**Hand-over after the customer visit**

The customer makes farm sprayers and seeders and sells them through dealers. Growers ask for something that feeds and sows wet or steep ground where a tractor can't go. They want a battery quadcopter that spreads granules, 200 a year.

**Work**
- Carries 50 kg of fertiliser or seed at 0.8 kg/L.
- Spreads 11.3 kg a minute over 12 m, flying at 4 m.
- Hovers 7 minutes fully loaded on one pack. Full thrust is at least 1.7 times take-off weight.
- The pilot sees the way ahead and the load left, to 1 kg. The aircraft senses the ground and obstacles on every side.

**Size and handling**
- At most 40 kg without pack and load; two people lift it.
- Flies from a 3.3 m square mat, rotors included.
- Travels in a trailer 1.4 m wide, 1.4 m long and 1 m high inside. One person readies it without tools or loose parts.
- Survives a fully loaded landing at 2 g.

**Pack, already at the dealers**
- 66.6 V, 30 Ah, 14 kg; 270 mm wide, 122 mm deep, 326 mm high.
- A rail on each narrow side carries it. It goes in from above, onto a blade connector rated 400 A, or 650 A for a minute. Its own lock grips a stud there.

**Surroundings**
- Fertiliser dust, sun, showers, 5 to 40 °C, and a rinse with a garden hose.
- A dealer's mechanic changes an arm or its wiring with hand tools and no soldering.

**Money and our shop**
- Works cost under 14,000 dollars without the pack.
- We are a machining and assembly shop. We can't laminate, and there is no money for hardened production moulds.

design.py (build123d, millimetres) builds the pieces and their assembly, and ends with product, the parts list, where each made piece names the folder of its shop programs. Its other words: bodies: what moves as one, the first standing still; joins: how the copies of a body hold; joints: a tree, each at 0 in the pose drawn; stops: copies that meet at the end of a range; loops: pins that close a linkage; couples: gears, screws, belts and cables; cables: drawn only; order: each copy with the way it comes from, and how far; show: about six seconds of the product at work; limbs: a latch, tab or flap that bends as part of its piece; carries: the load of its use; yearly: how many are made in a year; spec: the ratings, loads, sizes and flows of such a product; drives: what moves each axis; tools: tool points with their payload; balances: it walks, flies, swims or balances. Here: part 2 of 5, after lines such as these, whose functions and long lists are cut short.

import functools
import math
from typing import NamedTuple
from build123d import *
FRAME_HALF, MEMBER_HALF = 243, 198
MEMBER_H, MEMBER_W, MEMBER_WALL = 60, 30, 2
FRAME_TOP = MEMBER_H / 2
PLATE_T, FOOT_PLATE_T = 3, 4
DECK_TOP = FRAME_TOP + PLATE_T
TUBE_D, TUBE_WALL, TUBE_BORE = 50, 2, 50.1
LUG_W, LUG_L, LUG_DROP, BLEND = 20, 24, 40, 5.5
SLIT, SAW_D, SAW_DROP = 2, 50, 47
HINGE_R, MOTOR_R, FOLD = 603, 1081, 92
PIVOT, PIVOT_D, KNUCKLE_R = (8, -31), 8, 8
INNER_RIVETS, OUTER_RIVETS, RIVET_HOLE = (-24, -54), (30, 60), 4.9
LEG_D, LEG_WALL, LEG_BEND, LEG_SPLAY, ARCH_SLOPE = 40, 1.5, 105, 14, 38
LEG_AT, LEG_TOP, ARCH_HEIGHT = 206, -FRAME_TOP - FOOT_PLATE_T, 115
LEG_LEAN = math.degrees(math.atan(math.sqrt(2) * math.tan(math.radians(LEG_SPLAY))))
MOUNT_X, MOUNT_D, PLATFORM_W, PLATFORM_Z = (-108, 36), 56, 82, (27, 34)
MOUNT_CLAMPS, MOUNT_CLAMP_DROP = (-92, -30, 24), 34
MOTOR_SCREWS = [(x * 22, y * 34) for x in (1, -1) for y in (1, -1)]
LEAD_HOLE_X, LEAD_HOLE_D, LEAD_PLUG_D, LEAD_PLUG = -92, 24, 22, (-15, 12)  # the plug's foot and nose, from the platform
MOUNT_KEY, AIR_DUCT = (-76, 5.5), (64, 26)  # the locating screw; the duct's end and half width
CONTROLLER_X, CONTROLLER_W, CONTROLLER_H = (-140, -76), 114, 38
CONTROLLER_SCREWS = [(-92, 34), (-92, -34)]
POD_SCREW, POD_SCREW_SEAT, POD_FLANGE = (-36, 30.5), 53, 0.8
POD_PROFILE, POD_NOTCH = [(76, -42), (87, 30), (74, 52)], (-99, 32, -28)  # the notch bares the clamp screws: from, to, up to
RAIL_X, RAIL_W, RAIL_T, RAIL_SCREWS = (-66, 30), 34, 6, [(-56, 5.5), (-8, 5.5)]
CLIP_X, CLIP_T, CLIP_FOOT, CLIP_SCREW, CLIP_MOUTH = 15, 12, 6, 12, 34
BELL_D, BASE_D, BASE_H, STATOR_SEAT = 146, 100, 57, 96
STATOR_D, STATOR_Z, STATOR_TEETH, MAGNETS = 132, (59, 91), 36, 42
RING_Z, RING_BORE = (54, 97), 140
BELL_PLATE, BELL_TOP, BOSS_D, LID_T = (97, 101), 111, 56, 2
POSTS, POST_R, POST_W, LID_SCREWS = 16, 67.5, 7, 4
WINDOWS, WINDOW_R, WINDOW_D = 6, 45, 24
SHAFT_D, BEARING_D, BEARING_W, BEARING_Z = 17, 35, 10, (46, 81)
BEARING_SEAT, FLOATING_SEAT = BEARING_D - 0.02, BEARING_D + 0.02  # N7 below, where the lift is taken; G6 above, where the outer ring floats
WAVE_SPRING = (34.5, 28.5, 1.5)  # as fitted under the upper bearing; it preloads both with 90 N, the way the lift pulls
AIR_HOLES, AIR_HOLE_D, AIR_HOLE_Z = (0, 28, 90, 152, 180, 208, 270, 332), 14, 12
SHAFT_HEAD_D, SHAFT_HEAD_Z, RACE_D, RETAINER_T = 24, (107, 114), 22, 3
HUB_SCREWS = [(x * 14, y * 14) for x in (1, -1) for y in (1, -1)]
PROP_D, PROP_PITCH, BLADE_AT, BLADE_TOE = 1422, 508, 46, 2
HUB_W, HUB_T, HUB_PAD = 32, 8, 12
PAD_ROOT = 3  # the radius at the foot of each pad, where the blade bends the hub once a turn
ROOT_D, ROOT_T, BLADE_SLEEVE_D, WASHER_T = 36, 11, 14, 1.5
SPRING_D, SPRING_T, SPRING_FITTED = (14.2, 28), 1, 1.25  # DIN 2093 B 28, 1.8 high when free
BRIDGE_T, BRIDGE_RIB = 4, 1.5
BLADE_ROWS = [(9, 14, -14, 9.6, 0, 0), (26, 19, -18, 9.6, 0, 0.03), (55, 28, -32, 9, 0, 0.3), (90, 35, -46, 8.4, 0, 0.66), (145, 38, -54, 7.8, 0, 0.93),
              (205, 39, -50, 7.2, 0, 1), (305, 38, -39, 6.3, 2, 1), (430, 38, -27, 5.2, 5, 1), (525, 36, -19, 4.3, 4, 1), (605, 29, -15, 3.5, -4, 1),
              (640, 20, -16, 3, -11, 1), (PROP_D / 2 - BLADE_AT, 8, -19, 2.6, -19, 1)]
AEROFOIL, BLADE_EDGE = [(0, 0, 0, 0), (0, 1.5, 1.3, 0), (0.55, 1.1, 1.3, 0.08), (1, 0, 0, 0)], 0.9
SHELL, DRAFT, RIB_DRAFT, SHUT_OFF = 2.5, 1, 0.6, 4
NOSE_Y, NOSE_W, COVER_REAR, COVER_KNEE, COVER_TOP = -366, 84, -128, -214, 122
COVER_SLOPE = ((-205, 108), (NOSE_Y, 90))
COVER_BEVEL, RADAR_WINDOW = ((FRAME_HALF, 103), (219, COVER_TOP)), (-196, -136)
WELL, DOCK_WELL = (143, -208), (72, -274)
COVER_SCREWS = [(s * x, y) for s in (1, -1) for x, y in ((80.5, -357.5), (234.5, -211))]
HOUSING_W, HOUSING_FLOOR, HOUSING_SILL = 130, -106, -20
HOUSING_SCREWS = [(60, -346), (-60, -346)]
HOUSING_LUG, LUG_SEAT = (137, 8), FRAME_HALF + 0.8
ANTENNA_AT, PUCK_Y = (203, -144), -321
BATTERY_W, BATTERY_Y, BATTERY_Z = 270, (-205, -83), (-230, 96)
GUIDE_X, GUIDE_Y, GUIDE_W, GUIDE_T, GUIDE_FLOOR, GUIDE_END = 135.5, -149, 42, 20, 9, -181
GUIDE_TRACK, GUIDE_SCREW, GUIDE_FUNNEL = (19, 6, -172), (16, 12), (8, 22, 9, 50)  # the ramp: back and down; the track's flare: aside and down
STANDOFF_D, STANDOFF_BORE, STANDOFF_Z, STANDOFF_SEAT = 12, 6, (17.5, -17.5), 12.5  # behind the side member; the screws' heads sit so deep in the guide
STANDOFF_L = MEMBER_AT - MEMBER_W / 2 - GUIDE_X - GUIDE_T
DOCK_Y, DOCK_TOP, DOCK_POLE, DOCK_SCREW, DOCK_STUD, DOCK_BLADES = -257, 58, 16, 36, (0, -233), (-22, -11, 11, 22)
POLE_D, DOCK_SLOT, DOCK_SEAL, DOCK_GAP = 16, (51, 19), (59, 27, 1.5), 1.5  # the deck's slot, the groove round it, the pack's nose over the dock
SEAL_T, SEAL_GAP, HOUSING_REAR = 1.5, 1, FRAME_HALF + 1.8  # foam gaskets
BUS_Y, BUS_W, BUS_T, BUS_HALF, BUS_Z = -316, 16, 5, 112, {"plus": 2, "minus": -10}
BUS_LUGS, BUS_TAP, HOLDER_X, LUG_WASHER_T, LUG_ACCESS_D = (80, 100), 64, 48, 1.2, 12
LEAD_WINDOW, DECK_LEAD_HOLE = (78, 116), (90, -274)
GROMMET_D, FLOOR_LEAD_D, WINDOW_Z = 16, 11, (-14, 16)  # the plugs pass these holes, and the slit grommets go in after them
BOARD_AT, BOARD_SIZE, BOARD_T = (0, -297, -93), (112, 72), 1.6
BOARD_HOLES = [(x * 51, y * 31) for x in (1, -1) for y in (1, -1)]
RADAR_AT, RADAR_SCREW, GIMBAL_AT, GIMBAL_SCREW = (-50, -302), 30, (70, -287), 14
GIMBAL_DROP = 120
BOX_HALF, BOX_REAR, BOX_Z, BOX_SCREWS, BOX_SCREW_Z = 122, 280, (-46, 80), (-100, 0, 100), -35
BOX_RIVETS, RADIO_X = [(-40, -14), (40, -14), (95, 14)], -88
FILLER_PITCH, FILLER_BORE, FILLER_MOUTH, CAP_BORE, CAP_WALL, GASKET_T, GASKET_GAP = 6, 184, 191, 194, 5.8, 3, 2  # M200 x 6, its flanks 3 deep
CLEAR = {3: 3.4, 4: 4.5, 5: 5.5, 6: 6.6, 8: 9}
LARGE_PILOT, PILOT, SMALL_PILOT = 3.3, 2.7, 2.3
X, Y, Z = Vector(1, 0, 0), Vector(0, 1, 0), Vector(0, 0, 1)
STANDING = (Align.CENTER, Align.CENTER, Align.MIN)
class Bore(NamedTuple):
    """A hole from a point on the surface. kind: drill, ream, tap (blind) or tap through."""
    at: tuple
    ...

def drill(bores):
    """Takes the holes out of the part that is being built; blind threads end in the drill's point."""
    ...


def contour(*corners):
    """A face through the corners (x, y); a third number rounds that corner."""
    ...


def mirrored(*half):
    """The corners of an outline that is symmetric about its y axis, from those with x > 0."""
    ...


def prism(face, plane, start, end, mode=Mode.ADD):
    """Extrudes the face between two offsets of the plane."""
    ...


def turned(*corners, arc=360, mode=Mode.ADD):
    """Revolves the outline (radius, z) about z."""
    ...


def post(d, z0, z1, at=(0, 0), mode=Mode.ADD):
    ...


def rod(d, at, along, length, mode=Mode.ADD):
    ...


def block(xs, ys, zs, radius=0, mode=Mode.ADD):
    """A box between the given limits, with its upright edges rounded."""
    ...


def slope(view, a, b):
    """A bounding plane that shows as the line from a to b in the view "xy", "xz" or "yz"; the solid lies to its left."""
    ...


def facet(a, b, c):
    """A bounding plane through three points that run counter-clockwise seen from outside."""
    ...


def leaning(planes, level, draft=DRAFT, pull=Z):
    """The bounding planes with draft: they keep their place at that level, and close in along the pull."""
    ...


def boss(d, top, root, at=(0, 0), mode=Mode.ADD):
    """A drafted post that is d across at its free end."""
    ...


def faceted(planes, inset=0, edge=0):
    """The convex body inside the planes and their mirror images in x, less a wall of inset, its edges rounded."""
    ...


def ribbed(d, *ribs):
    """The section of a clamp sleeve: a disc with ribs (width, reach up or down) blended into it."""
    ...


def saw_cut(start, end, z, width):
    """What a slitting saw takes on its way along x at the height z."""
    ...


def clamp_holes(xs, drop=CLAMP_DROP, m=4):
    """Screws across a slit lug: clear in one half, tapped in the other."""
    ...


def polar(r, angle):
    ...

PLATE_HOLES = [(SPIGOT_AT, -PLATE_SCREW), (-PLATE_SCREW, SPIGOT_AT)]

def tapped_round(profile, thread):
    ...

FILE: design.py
# ---------------------------------------------------------------- motor pod
MOUNT_HOLES = [*clamp_holes(MOUNT_CLAMPS, MOUNT_CLAMP_DROP, 5),
               *[Bore((x, y, PLATFORM_Z[1]), -Z, CLEAR[6], 7) for x, y in MOTOR_SCREWS],
               *[Bore((x, y, PLATFORM_Z[1]), -Z, CLEAR[4], 7) for x, y in CONTROLLER_SCREWS],
               Bore((LEAD_HOLE_X, 0, PLATFORM_Z[1]), -Z, LEAD_HOLE_D, 14),
               *[Bore((POD_SCREW[0], s * PLATFORM_W / 2, POD_SCREW[1]), -s * Y, 4, 9.5, "tap") for s in (1, -1)],
               *[Bore((x, y, -LUG_DROP), Z, 4, 7.5, "tap") for x, y in RAIL_SCREWS],
               Bore((*MOUNT_KEY, -LUG_DROP), Z, 4, 16.5, "tap through")]  # its screw enters the tube, and sets the rotor's axis and radius


def mount_section(stock=0):
    """The stock lies in the bore and on the platform."""
    half, under, top = PLATFORM_W / 2, PLATFORM_Z[0], PLATFORM_Z[1] + stock
    with BuildSketch() as section:
        add(ribbed(MOUNT_D, (LUG_W, -LUG_DROP)))
        add(contour(*mirrored((21, 15), (21, under, 3), (half, under, 0.5), (half, top, 0.5 * bool(stock)))))
        Circle(TUBE_BORE / 2 - stock, mode=Mode.SUBTRACT)
    return section.sketch.face()


def make_motor_mount():
    with BuildPart() as mount:  # one extruded section, bored for the tube and faced for the motor
        prism(mount_section(), Plane.YZ, *MOUNT_X)
        saw_cut(MOUNT_X[0] - 1, MOUNT_X[1] + 1, -SAW_DROP, SLIT)
        drill(MOUNT_HOLES)
    return mount.part


RAIL_HOLES = [*[Bore((x, y, 0), Z, CLEAR[4], RAIL_T) for x, y in RAIL_SCREWS], *[Bore((CLIP_X, s * CLIP_SCREW, 0), Z, 4, RAIL_T, "tap through") for s in (1, -1)]]


def make_nozzle_rail():
    with BuildPart() as rail:
        block(RAIL_X, (-RAIL_W / 2, RAIL_W / 2), (0, RAIL_T), 4)
        with BuildSketch():
            with Locations((-32, -7)):
                SlotOverall(56, 7)
        extrude(amount=RAIL_T, mode=Mode.SUBTRACT)
        drill(RAIL_HOLES)
    return rail.part


FOLDED = Pos(PIVOT[0], 0, PIVOT[1]) * Rot(0, FOLD, 0) * Pos(-PIVOT[0], 0, -PIVOT[1])
CLIP_PLACE = Pos(CLIP_X, 0, -LUG_DROP - RAIL_T)


def leg_in_clip():
    """Where the leg crosses the middle of the clip, and its direction there, in the clip's coordinates."""
    back = (Pos(HINGE_R, 0, 0) * FOLDED * Pos(MOTOR_R - HINGE_R, 0, 0) * CLIP_PLACE).inverse()
    top = (back * Pos(LEG_AT * math.sqrt(2), 0, LEG_TOP)).position
    way = Vector(math.cos(math.radians(LEG_LEAN + FOLD - 90)), 0, math.sin(math.radians(LEG_LEAN + FOLD - 90)))
    return top - way * (top.X / way.X), way


def clip_blank():
    """The clip before its bore and screw holes; it lies flat across x."""
    centre, _ = leg_in_clip()
    with BuildPart() as blank:
        with BuildSketch(Plane.YZ):
            with Locations((0, centre.Z)):
                Ellipse(LEG_D / 2 + 6, LEG_D / 2 + 9)
            add(contour(*mirrored((RAIL_W / 2, 0), (RAIL_W / 2, -CLIP_FOOT, 1), (7.5, -CLIP_FOOT), (5, -22, 20), (5, centre.Z + 36, 12), (14, centre.Z + 20))))
            add(contour(*mirrored((CLIP_MOUTH / 2, centre.Z), (CLIP_MOUTH / 2, centre.Z - 15), (CLIP_MOUTH / 2 + 7, centre.Z - 30))), mode=Mode.SUBTRACT)
        extrude(amount=CLIP_T / 2, both=True)
    return blank.part


CLIP_HOLES = [Bore((0, s * CLIP_SCREW, 0), -Z, CLEAR[4], CLIP_FOOT) for s in (1, -1)]
CLIP_BORE = LEG_D - 0.6  # grips the leg


def make_stowage_clip():
    centre, way = leg_in_clip()
    with BuildPart() as clip:
        add(clip_blank())
        rod(CLIP_BORE, centre - way * 30, way, 60, Mode.SUBTRACT)
        drill(CLIP_HOLES)
    return clip.part


POD_DRAFT = 2


def pod_skin():
    """The outside of the cover on the +y side: a drum under the motor, and a neck under the controller."""
    (foot, bottom), (belly, waist), (rim, top) = POD_PROFILE
    lean = math.tan(math.radians(POD_DRAFT))
    neck = [(-138, 34), (-138, 14), (-112, bottom), (-40, bottom), (-40, 34)]
    with BuildPart() as skin:
        turned((0, bottom), (foot, bottom), (belly, waist), (rim, top), (0, top))
        prism(contour(*neck), Plane.XZ, -57, 0)
        split(bisect_by=Plane.XZ, keep=Keep.BOTTOM)
        for point, normal in (slope("yz", (34, bottom), (84, 2)), slope("yz", (0, bottom + 0.2), (100, bottom + 0.2 + 100 * lean)), slope("yz", (100, top - 0.2 - 100 * lean), (0, top - 0.2)),
                              slope("xy", (-137.8 + 100 * lean, 100), (-137.8, 0)), (Vector(-112, 0, bottom + 0.5), Vector(-56, 4, -26))):
            split(bisect_by=Plane(point, z_dir=normal), keep=Keep.BOTTOM)
        prism(contour((CONTROLLER_X[1] + 1, 0), (CONTROLLER_X[1] + 1 + 90 * lean, 90), (-150, 90), (-150, 0)), Plane.XY, waist + 3.6, 70, Mode.SUBTRACT)
        prism(contour((0, waist + 3.6), (90, waist + 3.6 - 90 * lean), (90, waist + 4), (0, waist + 4)), Plane.YZ, -150, CONTROLLER_X[1] + 1, Mode.SUBTRACT)
    return skin.part


def pod_room():
    """What the cover leaves free for tube, mount, motor base and rail, and a duct from its open underside up to the motor."""
    with BuildPart() as room:
        rod(TUBE_D + 0.6, (-150, 0, 0), X, 60)
        for corners, depth in ((((MOUNT_X[0] - 2, -31), (MOUNT_X[1] + 4, -31), (MOUNT_X[1] + 4, 20), (MOUNT_X[0] - 2, 20)), 30),
                               (((MOUNT_X[0] - 2.5, 17), (MOUNT_X[1] + 4.5, 17), (MOUNT_X[1] + 4.5, 60), (MOUNT_X[0] - 2.5, 60)), PLATFORM_W / 2),
                               (((MOUNT_X[0] - 1.5, -60), (64, -60), (64, -14), (MOUNT_X[0] - 1.5, -14)), RAIL_W / 2 + 3),
                               (((MOUNT_X[1] - 8, -27), (AIR_DUCT[0] - 1, -27), (AIR_DUCT[0] - 1, 45), (MOUNT_X[1] - 8, 45)), AIR_DUCT[1]),
                               (((POD_NOTCH[0], -60), (POD_NOTCH[1], -60), (POD_NOTCH[1], POD_NOTCH[2]), (POD_NOTCH[0], POD_NOTCH[2])), 60)):
            extrude(Plane.XZ * contour(*[(*c, 4) for c in corners]), amount=depth, dir=Y, taper=POD_DRAFT)
        turned((0, PLATFORM_Z[1] - 3), (66, PLATFORM_Z[1] - 0.5), (66, 70), (0, 70))
    return room.part


def pod_marks():
    """The round vent marks that the bead mould leaves, the finger recess in the neck, and the screw's well."""
    (foot, bottom), (belly, waist), _ = POD_PROFILE
    lean, flank = (belly - foot) / (waist - bottom), Vector(0, 44, -50).normalized()
    spots = [(Vector(*polar(foot + (z - bottom) * lean, a), z), Vector(*polar(1, a), -lean).normalized())
             for z, angles in ((19, (26, 38, 50, 62, 74, 86, 98)), (5, (32, 44, 56, 68, 112, 124)), (-9, (26, 38, 50)), (-23, (22, 32))) for a in angles]
    spots += [(Vector(x, 34 + 50 * f, bottom + 44 * f), flank) for f, xs in ((0.2, (45,)), (0.48, range(-40, 40, 19)), (0.76, (-12, 7))) for x in xs]
    spots += [(Vector(x, 57, z), Y) for x, z in ((-124, 20), (-106, 20), (-88, 20), (-95, 4), (-86, -11))]
    with BuildPart() as marks:
        with Locations(*[Plane(p + n * 10.4, z_dir=n.cross(X + Z * 0.3), x_dir=n) for p, n in spots]):
            Sphere(11)
        extrude(Plane.XZ.offset(-48) * contour((-126, 9, 2), (-116, 9, 2), (-103, -22, 2), (-112, -22, 2)), amount=12, dir=Y, taper=-20)
        seat = Plane((POD_SCREW[0], POD_SCREW_SEAT, POD_SCREW[1]), z_dir=Y)
        add(Solid.make_cone(4.8, 6.2, 40, seat))
        add(Solid.make_cone(3.1, 3.4, POD_SCREW_SEAT - PLATFORM_W / 2, seat.offset(PLATFORM_W / 2 - POD_SCREW_SEAT)))
    return marks.part


@functools.cache
def make_left_pod_cover():
    with BuildPart() as cover:
        add(pod_skin())
        add(pod_room(), mode=Mode.SUBTRACT)
        add(pod_marks(), mode=Mode.SUBTRACT)
    return cover.part


def make_right_pod_cover():
    left = make_left_pod_cover()
    with BuildPart() as cover:
        mirror(left, about=Plane.XZ)
    return cover.part


def make_pod_sleeve():
    """Keeps the screw from crushing the foam."""
    length = POD_SCREW_SEAT - PLATFORM_W / 2
    with BuildPart() as sleeve:
        turned((2.15, -length), (2.7, -length), (3, 0.3 - length), (3, 0), (4.5, 0), (4.5, POD_FLANGE), (2.15, POD_FLANGE))
    return sleeve.part


def make_motor_controller():
    """Potted controller in a finned case; z = 0 lies on the mount."""
    (back, front), half, socket = CONTROLLER_X, CONTROLLER_W / 2, plug_body(0.1)
    with BuildPart() as case:
        prism(contour(*mirrored((half, 0), (half, 24), (half - 8, CONTROLLER_H - 3), (half - 18, CONTROLLER_H - 3), (half - 18, CONTROLLER_H))), Plane.YZ, back, front)
        prism(contour((back, 0), (front, 0), (front, CONTROLLER_H, 3), (back + 6, CONTROLLER_H), (back, CONTROLLER_H - 6)), Plane.XZ, -half, half, Mode.INTERSECT)
        with Locations(((back + front) / 2 + 6, 0, CONTROLLER_H)):
            with GridLocations(1, 7, 1, 10):
                Box(front - back - 10, 4, 18, mode=Mode.SUBTRACT)
        for s in (1, -1):
            block((back + 12, front - 12), (s * (half - 5), s * (half + 1)), (24, CONTROLLER_H), mode=Mode.SUBTRACT)
            block((back - 1, front + 1), (s * (half - 0.6), s * (half + 1)), (9, 10), mode=Mode.SUBTRACT)
        drill([Bore((x, y, 0), Z, 4, 11, "tap through") for x, y in CONTROLLER_SCREWS])
        with Locations((LEAD_HOLE_X, 0, 0)):
            add(socket, mode=Mode.SUBTRACT)
    return case.part


def plug_body(grow=0):
    """The plug with its keying flat and two barbs; grown, the socket that takes it."""
    (foot, nose), r = LEAD_PLUG, LEAD_PLUG_D / 2 - 1 + grow
    with BuildPart() as plug:
        turned((0, foot), (r, foot), (r + 1, foot + 1), (r + 1, 0), (r, 0), (r, nose - 1 + grow), (r - 1, nose + grow), (0, nose + grow))
        block((r - 2, r), (-r, r), (0, nose + grow), mode=Mode.SUBTRACT)
        for s in (1, -1):
            prism(contour((s * (r - 1), nose - 5 - grow), (s * (r + 0.5), nose - 5 - grow), (s * (r + 0.5), nose - 4), (s * (r - 1), nose - 0.5)), Plane.YZ, -2 - grow, 2 + grow)
    return plug.part


def make_controller_plug():
    """A free plug on the arm's leads, latched into the controller before that is screwed down; two fingers free it.
    It passes the hole through mount and tube either way with 1 mm all round, and keeps the leads off the carbon there."""
    (foot, nose), r = LEAD_PLUG, LEAD_PLUG_D / 2
    with BuildPart() as plug:
        add(plug_body())
        for s in (1, -1):
            block((-r, r), (s * (r - 3.3), s * (r - 2.3)), (foot + 5, nose), mode=Mode.SUBTRACT)
    return plug.part


def make_lamp_lens():
    with BuildPart() as lens:
        extrude(Plane.YZ * contour(*mirrored((21, -14), (27, -8), (27, 8), (21, 14))), amount=7, dir=-X, taper=14)
    return lens.part


# ---------------------------------------------------------------- motor
BASE_THREADS = [Bore((x, y, 0), Z, 6, 15, "tap") for x, y in MOTOR_SCREWS]
BASE_STEP, BASE_SEATS, BASE_BORE = STATOR_Z[0] - PLATFORM_Z[1], (BEARING_Z[0] + BEARING_W - PLATFORM_Z[1], BEARING_Z[1] - WAVE_SPRING[2] - PLATFORM_Z[1]), 30
BASE_VENTS = [Bore((*polar(BASE_D / 2, angle), AIR_HOLE_Z), Vector(polar(-1, angle)), AIR_HOLE_D, 7) for angle in AIR_HOLES]


def base_section(bore):
    """A spoked wheel with a screw boss on each spoke; air comes in through holes in its rim, and leaves by the bell."""
    with BuildSketch() as section:
        Circle(BASE_D / 2)
        Circle(STATOR_SEAT / 2 - 2.5, mode=Mode.SUBTRACT)
        Circle(BEARING_D / 2 + 3.5)
        for x, y in MOTOR_SCREWS:
            Rectangle(STATOR_SEAT / 2, 3.5, rotation=math.degrees(math.atan2(y, x)), align=(Align.MIN, Align.CENTER))
        with Locations(*MOTOR_SCREWS):
            Circle(6)
        Circle(bore / 2, mode=Mode.SUBTRACT)
    return section.sketch.face()


def make_motor_base():
    with BuildPart() as base:  # the seats take 6003 bearings
        prism(base_section(BASE_BORE), Plane.XY, 0, BASE_H)
        turned((STATOR_SEAT / 2, BASE_STEP), (60, BASE_STEP), (60, BASE_H), (STATOR_SEAT / 2 - 0.5, BASE_H), (STATOR_SEAT / 2, BASE_H - 0.5), mode=Mode.SUBTRACT)
        r = BEARING_SEAT / 2
        turned((0, 0), (r + 0.5, 0), (r, 0.5), (r, BASE_SEATS[0]), (0, BASE_SEATS[0]), mode=Mode.SUBTRACT)
        r = FLOATING_SEAT / 2
        turned((0, BASE_H), (r + 0.5, BASE_H), (r, BASE_H - 0.5), (r, BASE_SEATS[1]), (0, BASE_SEATS[1]), mode=Mode.SUBTRACT)
        drill(BASE_THREADS + BASE_VENTS)
    return base.part


def make_stator():
    """Laminated teeth, each with its coil."""
    with BuildPart() as stator:
        with BuildSketch(Plane.XY.offset(STATOR_Z[0])):
            Circle(54)
            with PolarLocations(59, STATOR_TEETH):
                Rectangle(12, 4.6)
            with PolarLocations(STATOR_D / 2 - 0.9, STATOR_TEETH):
                Rectangle(1.5, 8.8)
            Circle(STATOR_SEAT / 2 + 0.03, mode=Mode.SUBTRACT)
        extrude(amount=STATOR_Z[1] - STATOR_Z[0])
        with Locations((0, 0, sum(STATOR_Z) / 2)):
            with PolarLocations(59.3, STATOR_TEETH):
                Box(9, 8.2, STATOR_Z[1] - STATOR_Z[0] + 8)
    return stator.part


def make_magnet_ring():
    with BuildPart() as ring:
        turned((RING_BORE / 2, RING_Z[0]), (BELL_D / 2, RING_Z[0]), (BELL_D / 2, RING_Z[1]), (RING_BORE / 2, RING_Z[1]))
        with Locations((0, 0, sum(STATOR_Z) / 2)):
            with PolarLocations(STATOR_D / 2 + 2.7, MAGNETS):
                Box(4, 8.6, STATOR_Z[1] - STATOR_Z[0])
    return ring.part


LID_Z = BELL_TOP - LID_T
LID_HOLES = [polar(POST_R, 360 * k / LID_SCREWS) for k in range(LID_SCREWS)]
BELL_SPIGOT, BELL_BORE = (RING_BORE / 2 - 0.03, 67, 92), SHAFT_D
BELL_THREADS = [*[Bore((x, y, BELL_TOP), -Z, 6, BELL_TOP - BELL_PLATE[0], "tap through") for x, y in HUB_SCREWS], *[Bore((*at, LID_Z), -Z, 3, 7, "tap") for at in LID_HOLES]]


def make_motor_bell():
    """The posts between plate and lid fan the cooling air out."""
    (under, top), (spigot, skirt, low), nose = BELL_PLATE, BELL_SPIGOT, BEARING_Z[1] + BEARING_W
    with BuildPart() as bell:
        turned((BELL_BORE / 2, nose), (RACE_D / 2, nose), (RACE_D / 2, under), (skirt, under), (skirt, low), (spigot, low), (spigot, under), (BELL_D / 2, under), (BELL_D / 2, top),
               (BOSS_D / 2, top), (BOSS_D / 2, BELL_TOP), (SHAFT_HEAD_D / 2 + 0.1, BELL_TOP), (SHAFT_HEAD_D / 2 + 0.1, SHAFT_HEAD_Z[0]), (BELL_BORE / 2, SHAFT_HEAD_Z[0]))
        with BuildSketch(Plane.XY.offset(top)):
            with PolarLocations(POST_R + 3, POSTS):
                SlotOverall(17, POST_W)
            Circle(BELL_D / 2, mode=Mode.INTERSECT)
        extrude(amount=LID_Z - top)
        with Locations((0, 0, under)):
            with PolarLocations(WINDOW_R, WINDOWS):
                Cylinder(WINDOW_D / 2, top - under, align=STANDING, mode=Mode.SUBTRACT)
        drill(BELL_THREADS)
    return bell.part


def make_bell_lid():
    with BuildPart() as lid:
        with BuildSketch():
            Circle(BELL_D / 2 - 0.5)
            Circle(BOSS_D / 2 + 0.3, mode=Mode.SUBTRACT)
            with Locations(*LID_HOLES):
                Circle(CLEAR[3] / 2, mode=Mode.SUBTRACT)
        extrude(amount=LID_T)
    return lid.part


SHAFT_PRESS = 0.04
SHAFT_PROFILE = [(SHAFT_D / 2 - 0.5, BEARING_Z[0] + 0.3), (SHAFT_D / 2, BEARING_Z[0] + 0.8), (SHAFT_D / 2, BEARING_Z[1] + BEARING_W), ((SHAFT_D + SHAFT_PRESS) / 2, BEARING_Z[1] + BEARING_W + 1),
                 ((SHAFT_D + SHAFT_PRESS) / 2, SHAFT_HEAD_Z[0]), (SHAFT_HEAD_D / 2 - 0.03, SHAFT_HEAD_Z[0]), (SHAFT_HEAD_D / 2 - 0.03, SHAFT_HEAD_Z[1] - 0.5), (SHAFT_HEAD_D / 2 - 0.53, SHAFT_HEAD_Z[1])]
SHAFT_THREAD = Bore((0, 0, SHAFT_PROFILE[0][1]), Z, 8, 15.5, "tap")


def make_motor_shaft():
    """Its head takes the lift from the bell, and centres the hub."""
    return tapped_round(SHAFT_PROFILE, SHAFT_THREAD)


def ring(d, bore, length):
    with BuildPart() as part:
        with BuildSketch():
            Circle(d / 2)
            Circle(bore / 2, mode=Mode.SUBTRACT)
        extrude(amount=length)
    return part.part


SPACER = (RACE_D, SHAFT_D + 0.25, BEARING_Z[1] - BEARING_Z[0] - BEARING_W)
BLADE_SLEEVE = (BLADE_SLEEVE_D - 0.1, 8.1, ROOT_T + 2 * WASHER_T + SPRING_FITTED)


def make_bearing_spacer():
    return ring(*SPACER)


def make_shaft_retainer():
    return ring(RACE_D, CLEAR[8], RETAINER_T)

# ---------------------------------------------------------------- propeller
HUB_HOLES = [*[Bore((x, y, HUB_T), -Z, CLEAR[6], HUB_T) for x, y in HUB_SCREWS], *[Bore((0, s * BLADE_AT, HUB_PAD), -Z, 8, HUB_PAD, "tap through") for s in (1, -1)]]
BRIDGE_HOLES = [Bore((0, s * BLADE_AT, BRIDGE_T + BRIDGE_RIB), -Z, 8.2, BRIDGE_T + BRIDGE_RIB) for s in (1, -1)]


def make_propeller_hub():
    r = HUB_W / 2
    pad = contour((0, 0), (r + PAD_ROOT, 0), (r + PAD_ROOT, HUB_T), (r, HUB_T, PAD_ROOT), (r, HUB_PAD), (0, HUB_PAD))
    with BuildPart() as hub:
        with BuildSketch() as plan:
            SlotCenterToCenter(2 * BLADE_AT, HUB_W, rotation=90)
            Circle(BOSS_D / 2)
            fillet([v for v in plan.vertices() if abs(v.Y) < BOSS_D / 2 and abs(abs(v.X) - HUB_W / 2) < 0.01], 8)
            Circle(SHAFT_HEAD_D / 2, mode=Mode.SUBTRACT)
        extrude(amount=HUB_T)
        for s in (1, -1):
            revolve(Plane.XZ.offset(s * BLADE_AT) * pad, Axis((0, -s * BLADE_AT, 0), Z))
        extrude(plan.sketch, amount=HUB_PAD, mode=Mode.INTERSECT)
        drill(HUB_HOLES)
    return hub.part


def make_hub_bridge():
    half, end = HUB_W / 2 - 1, BLADE_AT + HUB_W / 2 - 1
    with BuildPart() as bridge:
        prism(contour(*mirrored((half, -end, half), (half, -24, 4), (9, -16, 6), (9, 16, 6), (half, 24, 4), (half, end, half))), Plane.XY, 0, BRIDGE_T)
        with BuildSketch(Plane.XY.offset(BRIDGE_T)):
            SlotCenterToCenter(2 * BLADE_AT, 15, rotation=90)
        extrude(amount=BRIDGE_RIB)
        drill(BRIDGE_HOLES)
    return bridge.part


def make_blade_sleeve():
    return ring(*BLADE_SLEEVE)


def make_blade_spring():
    """As fitted it presses with 1 kN, and the blade takes 2.6 N m to turn: three times what its weight asks.
    The controllers start with 4 N m at most up to 600 rpm, so that the blades stay straight until their own pull holds them."""
    (inner, outer), cone = (d / 2 for d in SPRING_D), SPRING_FITTED - SPRING_T
    with BuildPart() as spring:
        turned((inner, 0), (outer, cone), (outer, SPRING_FITTED), (inner, SPRING_T))
    return spring.part


def blade_rows(count=24):
    """Rows on a smooth curve through the given ones; they lie closer at root and tip."""
    rates = [[(v - u) / (b[0] - a[0]) for u, v in zip(a, b)] for a, b in zip(BLADE_ROWS, BLADE_ROWS[1:])]
    slopes = [rates[0], *([2 * p * q / (p + q) if p * q > 0 else 0 for p, q in zip(a, b)] for a, b in zip(rates, rates[1:])), rates[-1]]
    for i in range(count):
        x = BLADE_ROWS[0][0] + (BLADE_ROWS[-1][0] - BLADE_ROWS[0][0]) * (i / (count - 1) - math.sin(2 * math.pi * i / (count - 1)) / 10)
        k = max(j for j in range(len(rates)) if BLADE_ROWS[j][0] <= x)
        h = BLADE_ROWS[k + 1][0] - BLADE_ROWS[k][0]
        t = (x - BLADE_ROWS[k][0]) / h
        yield [(1 + 2 * t) * (1 - t) ** 2 * a + t * (1 - t) ** 2 * h * p + t * t * (3 - 2 * t) * b + t * t * (t - 1) * h * q for a, b, p, q in zip(BLADE_ROWS[k], BLADE_ROWS[k + 1], slopes[k], slopes[k + 1])]


def aerofoil(row, hand):
    """The upper and lower curve of one section, each from the leading to the trailing edge; hand 1 turns counter-clockwise."""
    x, lead, trail, thick, rise, share = row
    chord, twist = lead - trail, share * PROP_PITCH / (2 * math.pi * (x + BLADE_AT))
    curves = []
    for side in (1, -1):
        points = []
        for s, wing, shank, camber in AEROFOIL:
            half, y = thick / 2 * (share * wing + (1 - share) * shank) + BLADE_EDGE / 2 * (s == 1), lead - s * chord
            points.append(Vector(x, hand * y, rise + y * twist + share * camber * chord + side * half))
        curves.append(Edge.make_bezier(*points))
    return curves


def blade_root():
    with BuildPart() as root:
        turned((0, -ROOT_T / 2), (ROOT_D / 2 - 0.3, -ROOT_T / 2), (ROOT_D / 2, 0), (ROOT_D / 2 - 0.3, ROOT_T / 2), (0, ROOT_T / 2))
    return root.part


BLADE_BORE = Bore((0, 0, ROOT_T / 2), -Z, BLADE_SLEEVE_D + 0.1, ROOT_T)


def blade(hand):
    sections = [Wire([upper, Edge.make_line(upper @ 1, lower @ 1), lower]) for upper, lower in (aerofoil(row, hand) for row in blade_rows())]
    with BuildPart() as part:
        add(Solid.make_loft(sections))
        add(blade_root())
        drill([BLADE_BORE])
    return part.part


def make_ccw_blade():
    return blade(1)


def make_cw_blade():
    return blade(-1)


# ---------------------------------------------------------------- nose
GUIDE_SCREWS = [(s * (GUIDE_X + GUIDE_SCREW[0]), GUIDE_Y + t * GUIDE_SCREW[1]) for s in (1, -1) for t in (1, -1)]
HOLDER_SCREWS = [(s * HOLDER_X, BUS_Y + t * 16) for s in (1, -1) for t in (1, -1)]
DOCK_SCREWS = [(s * DOCK_SCREW, DOCK_Y) for s in (1, -1)]
DECK_SCREWS = [(s * (MEMBER_HALF + x), -MEMBER_HALF - y) for s in (1, -1) for x, y in PLATE_HOLES]
DECK_THREADS = [Bore((*at, PLATE_T), -Z, 3, PLATE_T, "tap through") for at in COVER_SCREWS + HOUSING_SCREWS]
SUPPLY_HOLE, LEAD_HOLES = (-30, -340), [(s * DECK_LEAD_HOLE[0], DECK_LEAD_HOLE[1]) for s in (1, -1)]


def deck_outline(grow=0):
    inset = SHELL + 0.3 - grow
    return contour(*mirrored((FRAME_HALF - inset, COVER_REAR + grow), (FRAME_HALF - inset, COVER_KNEE + 0.4 * inset), (NOSE_W - 0.4 * inset, NOSE_Y + inset)))


def make_deck():
    """The plate under the nose cover that ties the front corners together and carries the battery dock; a driver reaches the plus lugs through it."""
    half, front = WELL[0] + 0.3, WELL[1] - 0.3
    with BuildPart() as deck:
        with BuildSketch():
            add(deck_outline())
            add(contour(*mirrored((half, 0), (half, front, 8))), mode=Mode.SUBTRACT)
            with Locations((0, DOCK_Y)):
                SlotOverall(*DOCK_SLOT, mode=Mode.SUBTRACT)
            for d, places in ((CLEAR[4], DECK_SCREWS + GUIDE_SCREWS + DOCK_SCREWS), (3.9, HOLDER_SCREWS), (CLEAR[6], [(s * LEG_AT, -LEG_AT) for s in (1, -1)]),
                              (GROMMET_D, [*LEAD_HOLES, SUPPLY_HOLE]), (LUG_ACCESS_D, [(s * x, BUS_Y) for s in (1, -1) for x in BUS_LUGS])):
                with Locations(*places):
                    Circle(d / 2, mode=Mode.SUBTRACT)
        extrude(amount=PLATE_T)
        drill(DECK_THREADS)
    return deck.part


def cover_body(inset):
    """The nose cover as a solid; with an inset, the room inside it."""
    walls = [slope("xy", (FRAME_HALF, COVER_KNEE), (FRAME_HALF, 0)), slope("xy", (NOSE_W, NOSE_Y), (FRAME_HALF, COVER_KNEE)), (Y * NOSE_Y, -Y), (Y * COVER_REAR, Y)]
    roof = [(Z * COVER_TOP, Z), slope("yz", (-225, COVER_TOP), (-295, 116)), slope("xz", *COVER_BEVEL), facet((160, -291, 114), (FRAME_HALF, COVER_KNEE, 103), (216, -220, COVER_TOP))]
    open_ends = [(Y * 0, Y), (Z * -30, -Z), (Z * 200, Z)]
    with BuildPart() as body:
        add(faceted([*leaning(walls, FRAME_TOP), *roof, (Z * 0, -Z)], inset, 3))
        for (half, front), radius in ((WELL, 8), (DOCK_WELL, 20)):
            add(faceted([*leaning([(X * half, X), (Y * front, -Y)], FRAME_TOP, -DRAFT), *open_ends], -inset, radius), mode=Mode.SUBTRACT)
        add(faceted([slope("xz", (WELL[0] + 4, 104), (WELL[0] + 22, 126)), slope("yz", *COVER_SLOPE[::-1]), (Y * -400, -Y), *open_ends[::2]], -inset), mode=Mode.SUBTRACT)  # the nose lies low between two ridges
        for x, y in COVER_SCREWS:  # a flute leads to each screw
            half, mouth, back, radius = 4.5 + 0.6 * inset, 22 + 1.2 * inset, 4.2 + inset, 2 + inset
            place = Location((x, y, DECK_TOP + SHELL - 1.2 * inset), math.copysign(22 if abs(x) < WELL[0] else 68, x))
            extrude(place * contour((-mouth, -20), (mouth, -20), (half, back, radius), (-half, back, radius)), amount=100, dir=Z, taper=-DRAFT, mode=Mode.SUBTRACT)
        split(bisect_by=Plane.XY.offset(FRAME_TOP - inset), keep=Keep.TOP)
    return body.part


PUCK_TILT = math.degrees(math.atan2(COVER_SLOPE[0][1] - COVER_SLOPE[1][1], COVER_SLOPE[0][0] - COVER_SLOPE[1][0]))
PUCK_PLACE = Pos(0, PUCK_Y, COVER_SLOPE[1][1] + (PUCK_Y - NOSE_Y) * math.tan(math.radians(PUCK_TILT))) * Rot(PUCK_TILT, 0, 0)
CELL_LEAD_X = 212


def cover_seal_outline(grow=0):
    """A band under the walls of the wells and the back of the cover."""
    (half, front), (dock_half, dock_front), side = WELL, DOCK_WELL, FRAME_HALF - SHELL - 0.3
    outer = [(side, COVER_REAR), (side, COVER_REAR - 3.7 - grow), (half + 4.3 + grow, COVER_REAR - 3.7 - grow, 2), (half + 4.3 + grow, front - 5 - grow, 12),
             (dock_half + 5 + grow, front - 5 - grow, 2), (dock_half + 5 + grow, dock_front - 5 - grow, 25)]
    inner = [(half + 0.3 - grow, COVER_REAR), (half + 0.3 - grow, front - 0.3 + grow, 8), (dock_half - 1 - grow, front - 0.3 + grow), (dock_half - 1 - grow, dock_front + 1 + grow, 19)]
    return contour(*mirrored(*outer), *mirrored(*inner)[::-1])


def make_cover_gasket():
    with BuildPart() as gasket:
        prism(cover_seal_outline(), Plane.XY, 0, SEAL_T)
    return gasket.part


def cover_notches():
    """The room under the cover's rim for the deck, the gasket and the load cells' leads; it leans where the mould's halves shut."""
    with BuildPart() as notches:
        prism(deck_outline(0.3), Plane.XY, 0, DECK_TOP)
        block((SHELL - FRAME_HALF, FRAME_HALF - SHELL), (COVER_REAR, COVER_REAR + 2), (0, DECK_TOP))
        block((SHELL - FRAME_HALF + 0.1, FRAME_HALF - SHELL - 0.1), (COVER_REAR - 5, COVER_REAR + 2), (0, DECK_TOP + SEAL_GAP))
        block((-WELL[0] - 6, WELL[0] + 6), (DOCK_WELL[1] - 6, COVER_REAR), (0, DECK_TOP + SEAL_GAP))
        for s in (1, -1):
            x = s * CELL_LEAD_X
            prism(contour((x - 2.8, FRAME_TOP), (x + 2.8, FRAME_TOP), (x + 2.3, DECK_TOP + 3.2, 1), (x - 2.3, DECK_TOP + 3.2, 1)), Plane.XZ, -COVER_REAR - 2, -COVER_REAR + 4)
        split(bisect_by=Plane((0, COVER_REAR + 1, FRAME_TOP), z_dir=(0, *polar(1, SHUT_OFF))), keep=Keep.BOTTOM)
    return notches.part


def make_nose_cover():
    with BuildPart() as cover:
        add(cover_body(0))
        point, normal = slope("xz", *COVER_BEVEL)
        for s in (1, -1):  # a window over each side radar
            bevel = Plane((s * point.X, sum(RADAR_WINDOW) / 2, point.Z), x_dir=Y * s, z_dir=(s * normal.X, 0, normal.Z))
            half = (RADAR_WINDOW[1] - RADAR_WINDOW[0]) / 2
            extrude(bevel.offset(-0.5) * contour((-half, 5, 3), (half, 5, 3), (half, 27, 3), (-half, 27, 3)), amount=1.3, dir=bevel.z_dir, taper=45)
        add(cover_body(SHELL), mode=Mode.SUBTRACT)
        add(cover_notches(), mode=Mode.SUBTRACT)
        drill([Bore((*at, DECK_TOP), Z, 4.3, 4) for at in COVER_SCREWS] + [Bore((s * ANTENNA_AT[0], ANTENNA_AT[1], COVER_TOP), -Z, 6.4, 5) for s in (1, -1)])
        rod(12, PUCK_PLACE.position + Z * 5, -Z, 12, Mode.SUBTRACT)
    return cover.part


HOUSING_BACK, HOUSING_RIM = leaning([(-Y * HOUSING_REAR, Y)], FRAME_TOP, -RIB_DRAFT), FRAME_TOP - SEAL_GAP


def housing_body(inset):
    knee = NOSE_Y + (HOUSING_W - NOSE_W) * (COVER_KNEE - NOSE_Y) / (FRAME_HALF - NOSE_W)
    front, corner, side = leaning([(Y * NOSE_Y, -Y), slope("xy", (NOSE_W, NOSE_Y), (FRAME_HALF, COVER_KNEE)), (X * HOUSING_W, X)], FRAME_TOP, -DRAFT)
    tub = [front, corner, side, (Z * HOUSING_FLOOR, -Z), slope("xz", (HOUSING_W - 16, HOUSING_FLOOR), (HOUSING_W - 2, -90)), slope("yz", (NOSE_Y + 2, -90), (NOSE_Y + 12, HOUSING_FLOOR)),
           facet((NOSE_W - 1, NOSE_Y + 2, -90), (NOSE_W - 8, NOSE_Y + 12, HOUSING_FLOOR), (HOUSING_W - 2, knee + 1, -90))]
    cheeks = [corner, facet((HOUSING_W - 1, knee + 2, 8), (HOUSING_W + 1, -FRAME_HALF, 12), (HOUSING_W + 30, knee + 34, FRAME_TOP)), (Y * (knee - 16), -Y), (Z * -10, -Z), (X * 175, X)]
    with BuildPart() as body:
        for lump in (tub, cheeks):
            add(faceted([*lump, *HOUSING_BACK, (Z * 60, Z)], inset, 3))
        for at in HOUSING_SCREWS:  # a tunnel leads up to each screw
            boss(11 + 1.6 * inset, FRAME_TOP - 3 + 1.2 * inset, HOUSING_FLOOR - 1, at, Mode.SUBTRACT)
        split(bisect_by=Plane.XY.offset(HOUSING_RIM + inset), keep=Keep.BOTTOM)
    return body.part


def housing_mouth():
    """The back is open toward the front member, where the leads go in."""
    with BuildPart() as mouth:
        prism(contour(*mirrored((HOUSING_W - 14, HOUSING_SILL, 4), (HOUSING_W - 10, 40))), Plane.XZ, HOUSING_REAR - 6, HOUSING_REAR + 5)
        split(bisect_by=Plane((0, 1 - HOUSING_REAR, HOUSING_SILL), z_dir=(0, *polar(1, -SHUT_OFF))), keep=Keep.BOTTOM)
    return mouth.part


def make_housing_gasket():
    """Between the housing's rim and both the deck and the cover's rim."""
    cheek, mouth, lean = HOUSING_W + 32, HOUSING_W - 10.5, (COVER_KNEE - NOSE_Y) / (FRAME_HALF - NOSE_W)
    edge = lambda inset: [(NOSE_W - 0.4 * inset, NOSE_Y + inset, 3), (cheek - inset, NOSE_Y + (cheek - NOSE_W) * lean + 0.4 * inset, 3), (cheek - inset, -FRAME_HALF - 0.8 * inset), (mouth, -FRAME_HALF - 0.8 * inset)][::-1]
    with BuildPart() as gasket:
        prism(contour(*mirrored(*edge(0.3)), *mirrored(*edge(9))[::-1]), Plane.XY, 0, SEAL_T)
    return gasket.part


def make_mouth_gasket():
    """Between the housing's back and the front member; y runs up."""
    top = FRAME_TOP - SEAL_T
    with BuildPart() as gasket:
        prism(contour(*mirrored((HOUSING_W - 3, top), (HOUSING_W - 3, 2 - FRAME_TOP, 4)), *mirrored((HOUSING_W - 10.5, top), (HOUSING_W - 10.5, HOUSING_SILL - 1, 4))[::-1]), Plane.XY, 0, GASKET_T)
    return gasket.part


PAYLOAD_EXIT = (round(HOUSING_W - (FRAME_TOP + 48) * math.tan(math.radians(DRAFT)), 2), -262, -48)
FLOOR_LEADS = {"radar": (RADAR_AT[0] - 18, RADAR_AT[1] - 20), "gimbal": (GIMBAL_AT[0] + 4, GIMBAL_AT[1] - 16)}
UNDER_SCREWS = [(at[0] + s * pitch, at[1]) for at, pitch in ((RADAR_AT, RADAR_SCREW), (GIMBAL_AT, GIMBAL_SCREW)) for s in (1, -1)]
DRAINS = [(108, -254), (-108, -254), (0, -346)]


HOUSING_SIDE_HOLES = [*[Bore((s * HOUSING_LUG[0], -LUG_SEAT - 3, HOUSING_LUG[1]), Y, 3.9, 3.3) for s in (1, -1)], Bore(PAYLOAD_EXIT, Vector(-1, 0, math.tan(math.radians(DRAFT))).normalized(), GROMMET_D, SHELL + 1)]


def housing_moulding():
    lugs = [*leaning([(Y * (-LUG_SEAT - 3), -Y), (Y * (-LUG_SEAT - 0.04), Y), (X * (HOUSING_LUG[0] + 6), X)], HOUSING_LUG[1], -RIB_DRAFT), (Z * 1, -Z), (Z * HOUSING_RIM, Z)]
    between = leaning([(X * (HOUSING_W - 2), X)], HOUSING_LUG[1], RIB_DRAFT)
    with BuildPart() as housing:
        add(housing_body(0))
        add(faceted(lugs) - faceted(between))
        add(housing_body(SHELL), mode=Mode.SUBTRACT)
        add(housing_mouth(), mode=Mode.SUBTRACT)
        for at in HOUSING_SCREWS:  # pads that stop the screws from crushing the gasket
            post(8, HOUSING_RIM - 1, FRAME_TOP, at)
        for x, y in BOARD_HOLES:
            boss(6, BOARD_AT[2], HOUSING_FLOOR + 1, (BOARD_AT[0] + x, BOARD_AT[1] + y))
            boss(SMALL_PILOT - 0.2, HOUSING_FLOOR + SHELL, BOARD_AT[2], (BOARD_AT[0] + x, BOARD_AT[1] + y), Mode.SUBTRACT)
        drill([*[Bore((*at, FRAME_TOP), -Z, 3.6, 3) for at in HOUSING_SCREWS],
               *[Bore((*at, HOUSING_FLOOR), Z, CLEAR[3], SHELL) for at in UNDER_SCREWS], *[Bore((*at, HOUSING_FLOOR), Z, FLOOR_LEAD_D, SHELL) for at in FLOOR_LEADS.values()],
               *[Bore((*at, HOUSING_FLOOR), Z, 3, SHELL) for at in DRAINS]])
    return housing.part


def make_nose_housing():
    with BuildPart() as housing:
        add(housing_moulding())
        drill([b._replace(at=Vector(b.at) - b.along * 0.1, depth=b.depth + 0.2) for b in HOUSING_SIDE_HOLES])
    return housing.part


def bus_holes(pole):
    s = 1 if pole == "plus" else -1
    return [Bore((x, 0, BUS_T), -Z, 5, BUS_T, "tap through") for x in (*BUS_LUGS, *[-x for x in BUS_LUGS], -BUS_TAP)], Bore((s * DOCK_POLE, DOCK_Y - BUS_Y, 0), Z, 8.4, BUS_T)


def busbar(pole):
    """120 mm2 of copper from the dock and 80 to each side, insulated but for its contact faces; lugs and screws are sealed with silicone once tight."""
    threads, eye = bus_holes(pole)
    x, y, _ = eye.at
    with BuildPart() as bar:
        prism(contour((-BUS_HALF, -BUS_W / 2, 3), (BUS_HALF, -BUS_W / 2, 3), (BUS_HALF, BUS_W / 2, 3), (x + 12, BUS_W / 2, 3), (x + 12, y + 9, 8), (x - 12, y + 9, 8),
                      (x - 12, BUS_W / 2, 3), (-BUS_HALF, BUS_W / 2, 3)), Plane.XY, 0, BUS_T)
        drill([*threads, eye])
    return bar.part


def make_plus_busbar():
    return busbar("plus")


def make_minus_busbar():
    return busbar("minus")


def make_busbar_holder():
    with BuildPart() as holder:
        prism(contour(*mirrored((14, -15, 2), (14, 14, 3), (21, 14), (21, FRAME_TOP))), Plane.YZ, -4.5, 4.5)
        for z in BUS_Z.values():
            block((-5, 5), (-BUS_W / 2 - 0.4, BUS_W / 2 + 0.4), (z - 0.4, z + BUS_T + 0.4), mode=Mode.SUBTRACT)
        drill([Bore((0, y - BUS_Y, FRAME_TOP), -Z, PILOT, 13) for _, y in HOLDER_SCREWS[:2]])
    return holder.part


def ring_lug(barrel, length):
    """An M5 eye with a barrel along y."""
    with BuildPart() as lug:
        with BuildSketch():
            Circle(5.5)
            with Locations((0, 6)):
                Rectangle(min(barrel - 0.5, 8), 12)
            Circle(2.65, mode=Mode.SUBTRACT)
        extrude(amount=1.5)
        rod(barrel, (0, 8, barrel / 2 + 0.1), Y, length)
    return lug.part


def make_power_board():
    with BuildPart() as board:
        with BuildSketch():
            RectangleRounded(*BOARD_SIZE, 3)
            with Locations(*BOARD_HOLES):
                Circle(1.6, mode=Mode.SUBTRACT)
        extrude(amount=BOARD_T)
    return board.part


POLE_THREADS = [Bore((s * DOCK_POLE, DOCK_Y, BUS_Z[pole] + BUS_T), Z, 8, 16, "tap through") for s, pole in ((1, "plus"), (-1, "minus"))]


def make_battery_dock():
    """Four pointed blades, the data pins and the stud that the pack's lock grips stand up into the pack; two sleeved poles reach down to the busbars."""
    with BuildPart() as dock:
        block((-46, 46), (DOCK_Y - 15, BATTERY_Y[0] - 8), (DECK_TOP, DOCK_TOP), 6)
        with BuildSketch(Plane.XY.offset(DECK_TOP)):
            with Locations((0, DOCK_Y)):
                SlotOverall(*DOCK_SEAL[:2])
                SlotOverall(*DOCK_SLOT, mode=Mode.SUBTRACT)
        extrude(amount=DOCK_SEAL[2], mode=Mode.SUBTRACT)
        for b in POLE_THREADS:
            post(POLE_D, b.at[2], DECK_TOP, b.at[:2])
        for x in DOCK_BLADES:
            prism(contour((x - 1.5, DOCK_TOP), (x + 1.5, DOCK_TOP), (x + 1.5, DOCK_TOP + 16), (x + 0.3, DOCK_TOP + 20), (x - 0.3, DOCK_TOP + 20), (x - 1.5, DOCK_TOP + 16)), Plane.XZ, 220, 246)
        block((-6, 6), (-254, -249), (DOCK_TOP, DOCK_TOP + 10))
        for d, low, high in ((6, 0, 12), (10, 12, 16)):
            post(d, DOCK_TOP + low, DOCK_TOP + high, DOCK_STUD)
        drill([*POLE_THREADS, *[Bore((*at, DECK_TOP), Z, 4, 12, "tap through") for at in DOCK_SCREWS]])
    return dock.part


def make_dock_seal():
    with BuildPart() as seal:  # squeezed by a quarter in its groove
        with BuildSketch():
            SlotOverall(DOCK_SEAL[0] - 1.6, DOCK_SEAL[1] - 1.6)
            SlotOverall(DOCK_SLOT[0] + 1.6, DOCK_SLOT[1] + 1.6, mode=Mode.SUBTRACT)
        extrude(amount=DOCK_SEAL[2] + 0.5)
    return seal.part


def make_battery():
    """Its rails stand on the ends of the tracks, and its contacts float on the dock's blades."""
    half, (front, rear), (bottom, top) = BATTERY_W / 2, BATTERY_Y, BATTERY_Z
    middle, (track, depth, stop) = (front + rear) / 2, GUIDE_TRACK
    with BuildPart() as pack:
        block((-half, half), BATTERY_Y, BATTERY_Z, 10)
        chamfer(pack.edges().group_by(Axis.Z)[0], 4)
        block((-66, 66), (DOCK_Y - 2, front + 12), (DOCK_TOP + DOCK_GAP, top - 4), 16)
        for s in (1, -1):
            prism(contour(*[(GUIDE_Y + y * (track / 2 - 0.4), z, 6) for y, z in ((-1, stop), (1, stop), (1, 26), (-1, 26))]), Plane.YZ, *sorted((s * (half - 1), s * (GUIDE_X + depth - 0.5))))
        for x in DOCK_BLADES:
            block((x - 1.55, x + 1.55), (-247, -219), (DOCK_TOP, DOCK_TOP + 22), mode=Mode.SUBTRACT)
        block((-7, 7), (-255, -248), (DOCK_TOP, DOCK_TOP + 12), mode=Mode.SUBTRACT)
        post(12, DOCK_TOP, DOCK_TOP + 18, DOCK_STUD, Mode.SUBTRACT)
        for x in (-78, 0, 78):  # panels in the front
            prism(contour(*[(x + u * 35, z, 6) for u, z in ((-1, bottom + 14), (1, bottom + 14), (1, 10), (-1, 10))]), Plane.XZ, -front - 1.5, -front + 1, Mode.SUBTRACT)
        with Locations(*[(s * half, y, (bottom + 24) / 2) for s in (1, -1) for y in (-191, -184, -177, -121, -114, -107, -100)]):  # ribbed sides
            Box(2, 3, -bottom - 4, mode=Mode.SUBTRACT)
        with BuildSketch(Plane.XZ.offset(-middle + 12)):  # handle
            with BuildLine():
                ThreePointArc((-104, top - 1), (0, top + 30), (104, top - 1))
                ThreePointArc((-88, top - 1), (0, top + 25), (88, top - 1))
                Line((-104, top - 1), (-88, top - 1))
                Line((104, top - 1), (88, top - 1))
            make_face()
        extrude(amount=10, both=True)
    return pack.part


GUIDE_THREADS = [Bore((s * GUIDE_SCREW[1], FRAME_TOP, GUIDE_SCREW[0]), -Y, 4, 10.5, "tap") for s in (1, -1)]
GUIDE_EYE = Bore((0, GUIDE_END + 7, GUIDE_T), -Z, CLEAR[3], 10)
GUIDE_WELLS = [Bore((0, z, GUIDE_TRACK[1]), Z, 9.5, STANDOFF_SEAT - GUIDE_TRACK[1]) for z in STANDOFF_Z]
GUIDE_BOLT_HOLES = [Bore((0, z, STANDOFF_SEAT), Z, CLEAR[5], GUIDE_T - STANDOFF_SEAT) for z in STANDOFF_Z]


def guide_track():
    (track, _, stop), (_, ramp, aside, flare) = GUIDE_TRACK, GUIDE_FUNNEL
    return contour(*mirrored((track / 2, stop, BLEND), (track / 2, FRAME_TOP - flare), (track / 2 + aside, FRAME_TOP - ramp / 2), (track / 2 + aside, FRAME_TOP + 1)))


def make_battery_guide():
    """y runs up and z outward: a track for the pack's rail on the inside, crossed ribs on the outside. Its top is a funnel as wide as the well."""
    half, (back, ramp, _, _) = GUIDE_W / 2, GUIDE_FUNNEL
    top, low, edge = MEMBER_WALL - FRAME_TOP, GUIDE_END + 4, half - 3
    middle = (top + low) / 2
    pockets = [*[[(s * edge, top - 14), (s * edge, low + 14), (s * 2, middle)] for s in (1, -1)],
               [(-edge + 1, top), (edge - 1, top), (0, middle + 10)], [*mirrored((edge - 1, low), (4.5, low), (4.5, low + 7.5))[::-1], (0, middle - 10)]]
    with BuildPart() as guide:
        prism(contour(*mirrored((half, GUIDE_END, 4), (half, FRAME_TOP))), Plane.XY, 0, GUIDE_T)
        prism(guide_track(), Plane.XY, 0, GUIDE_TRACK[1], Mode.SUBTRACT)
        prism(contour((FRAME_TOP - ramp, 0), (FRAME_TOP, 0), (FRAME_TOP, back)), Plane.YZ, -half, half, Mode.SUBTRACT)
        for corners in pockets:
            prism(contour(*[(*c, 2.7) for c in corners]), Plane.XY, GUIDE_FLOOR, GUIDE_T, Mode.SUBTRACT)
        drill([*GUIDE_THREADS, GUIDE_EYE, *GUIDE_WELLS, *GUIDE_BOLT_HOLES])
    return guide.part


def make_guide_standoff():
    """Two brace each guide against the frame; their bolts go through the side member into the corner block, which so carries the pack.
    The guide's ledge gives 0.02 mm under the pack's weight, and 0.25 to 100 N sideways, of its 5.5 mm overlap."""
    return ring(STANDOFF_D, STANDOFF_BORE, STANDOFF_L)


def module(size, radius=3):
    """A sealed electronics unit that stands on z = 0."""
    with BuildPart() as unit:
        block((-size[0] / 2, size[0] / 2), (-size[1] / 2, size[1] / 2), (0, size[2]), radius)
        chamfer(unit.edges().group_by(Axis.Z)[-1], 1.2)
    return unit.part


def make_antenna():
    with BuildPart() as antenna:
        turned((0, -10), (3, -10), (3, 0), (10, 0), (10, 22, 1.5), (0, 22))
    return antenna.part


def make_upward_radar():
    with BuildPart() as puck:
        turned((0, 0), (40, 0), (40, 12, 2), (33, 17, 6), (0, 17))
    return puck.part


def make_ground_radar():
    with BuildPart() as radar:
        block((-46, 46), (-34, 34), (-8, 0), 3)
        block((-42, 42), (-32, 32), (-22, -8), 3)
        with Locations((0, 0, -11)):
            with GridLocations(12, 66, 7, 2):
                Box(2.5, 2.5, 8)
        drill([Bore((s * RADAR_SCREW, 0, 0), -Z, 3, 8, "tap through") for s in (1, -1)])
    return radar.part


def make_gimbal_base():
    with BuildPart() as base:
        block((-32, 32), (-32, 32), (-2.5, 0), 7)
        post(2 * GIMBAL_SCREW + 9, -8, -2.5)
        for angle in (45, 135):
            with BuildSketch(Plane.XY.offset(-19)):
                SlotCenterToCenter(72, 14, rotation=angle)
            extrude(amount=3)
        with Locations((0, 0, -9.25)):  # rubber dampers
            with PolarLocations(36, 4, 45):
                Cylinder(4.5, 14)
                Cylinder(7, 6)
        post(38, -40, -19)
        post(12, -46, -40)
        drill([Bore((s * GIMBAL_SCREW, 0, 0), -Z, 3, 7, "tap through") for s in (1, -1)])
    return base.part


def make_gimbal_yaw_arm():
    with BuildPart() as arm:
        turned((6.03, -40.3), (19, -40.3), (19, -62, 3), (0, -62), (0, -46.1), (6.03, -46.1))
        prism(contour((14, -46), (40, -46, 6), (68, -80, 8), (68, -GIMBAL_DROP), (57, -GIMBAL_DROP), (57, -84, 4), (35, -59, 4), (14, -59)), Plane.YZ, -13, 13)
        rod(36, (0, 48, -GIMBAL_DROP), Y, 20)
        rod(10, (0, 42, -GIMBAL_DROP), Y, 6)
    return arm.part


def make_gimbal_roll_arm():
    with BuildPart() as arm:
        rod(36, (0, 37, 0), Y, 10.7)
        prism(contour((0, 38), (0, 47), (-30, 47, 5), (-48, 26, 6), (-48, 0), (-39, 0), (-39, 23, 3), (-26, 38, 3)), Plane.XY, -13, 13)
        rod(34, (-48, 0, 0), X, 34.7)
        rod(10, (-14, 0, 0), X, 7)
        rod(10.06, (0, 41.9, 0), Y, 7, Mode.SUBTRACT)
    return arm.part


def make_gimbal_camera():
    with BuildPart() as camera:
        with Locations((8.5, 0, 0)):
            Box(43, 46, 44)
        chamfer(camera.edges(), 2.5)
        rod(17, (8.5, -23, 0), -Y, 6)
        rod(21, (8.5, -29, 0), -Y, 7)
        rod(13, (8.5, -36, 0), Y, 1, Mode.SUBTRACT)
        rod(10.06, (-14, 0, 0), X, 7.1, Mode.SUBTRACT)
    return camera.part


# ---------------------------------------------------------------- rear box
BOX_PLATE_THREADS = [Bore((x, BOX_SCREW_Z, PLATE_T), -Z, 3, PLATE_T, "tap through") for x in BOX_SCREWS]


def make_rear_plate():
    """Seen from the nose: x across, y up."""
    half, (bottom, top) = BOX_HALF - SHELL - 0.3, BOX_Z
    with BuildPart() as plate:
        with BuildSketch():
            add(contour(*mirrored((half, bottom + SHELL + 0.3, 3), (half, top - SHELL - 2, 3))))
            with Locations(*BOX_RIVETS):
                Circle(RIVET_HOLE / 2, mode=Mode.SUBTRACT)
            with Locations((RADIO_X, 6)):
                Circle(7, mode=Mode.SUBTRACT)
        extrude(amount=PLATE_T)
        drill(BOX_PLATE_THREADS)
    return plate.part
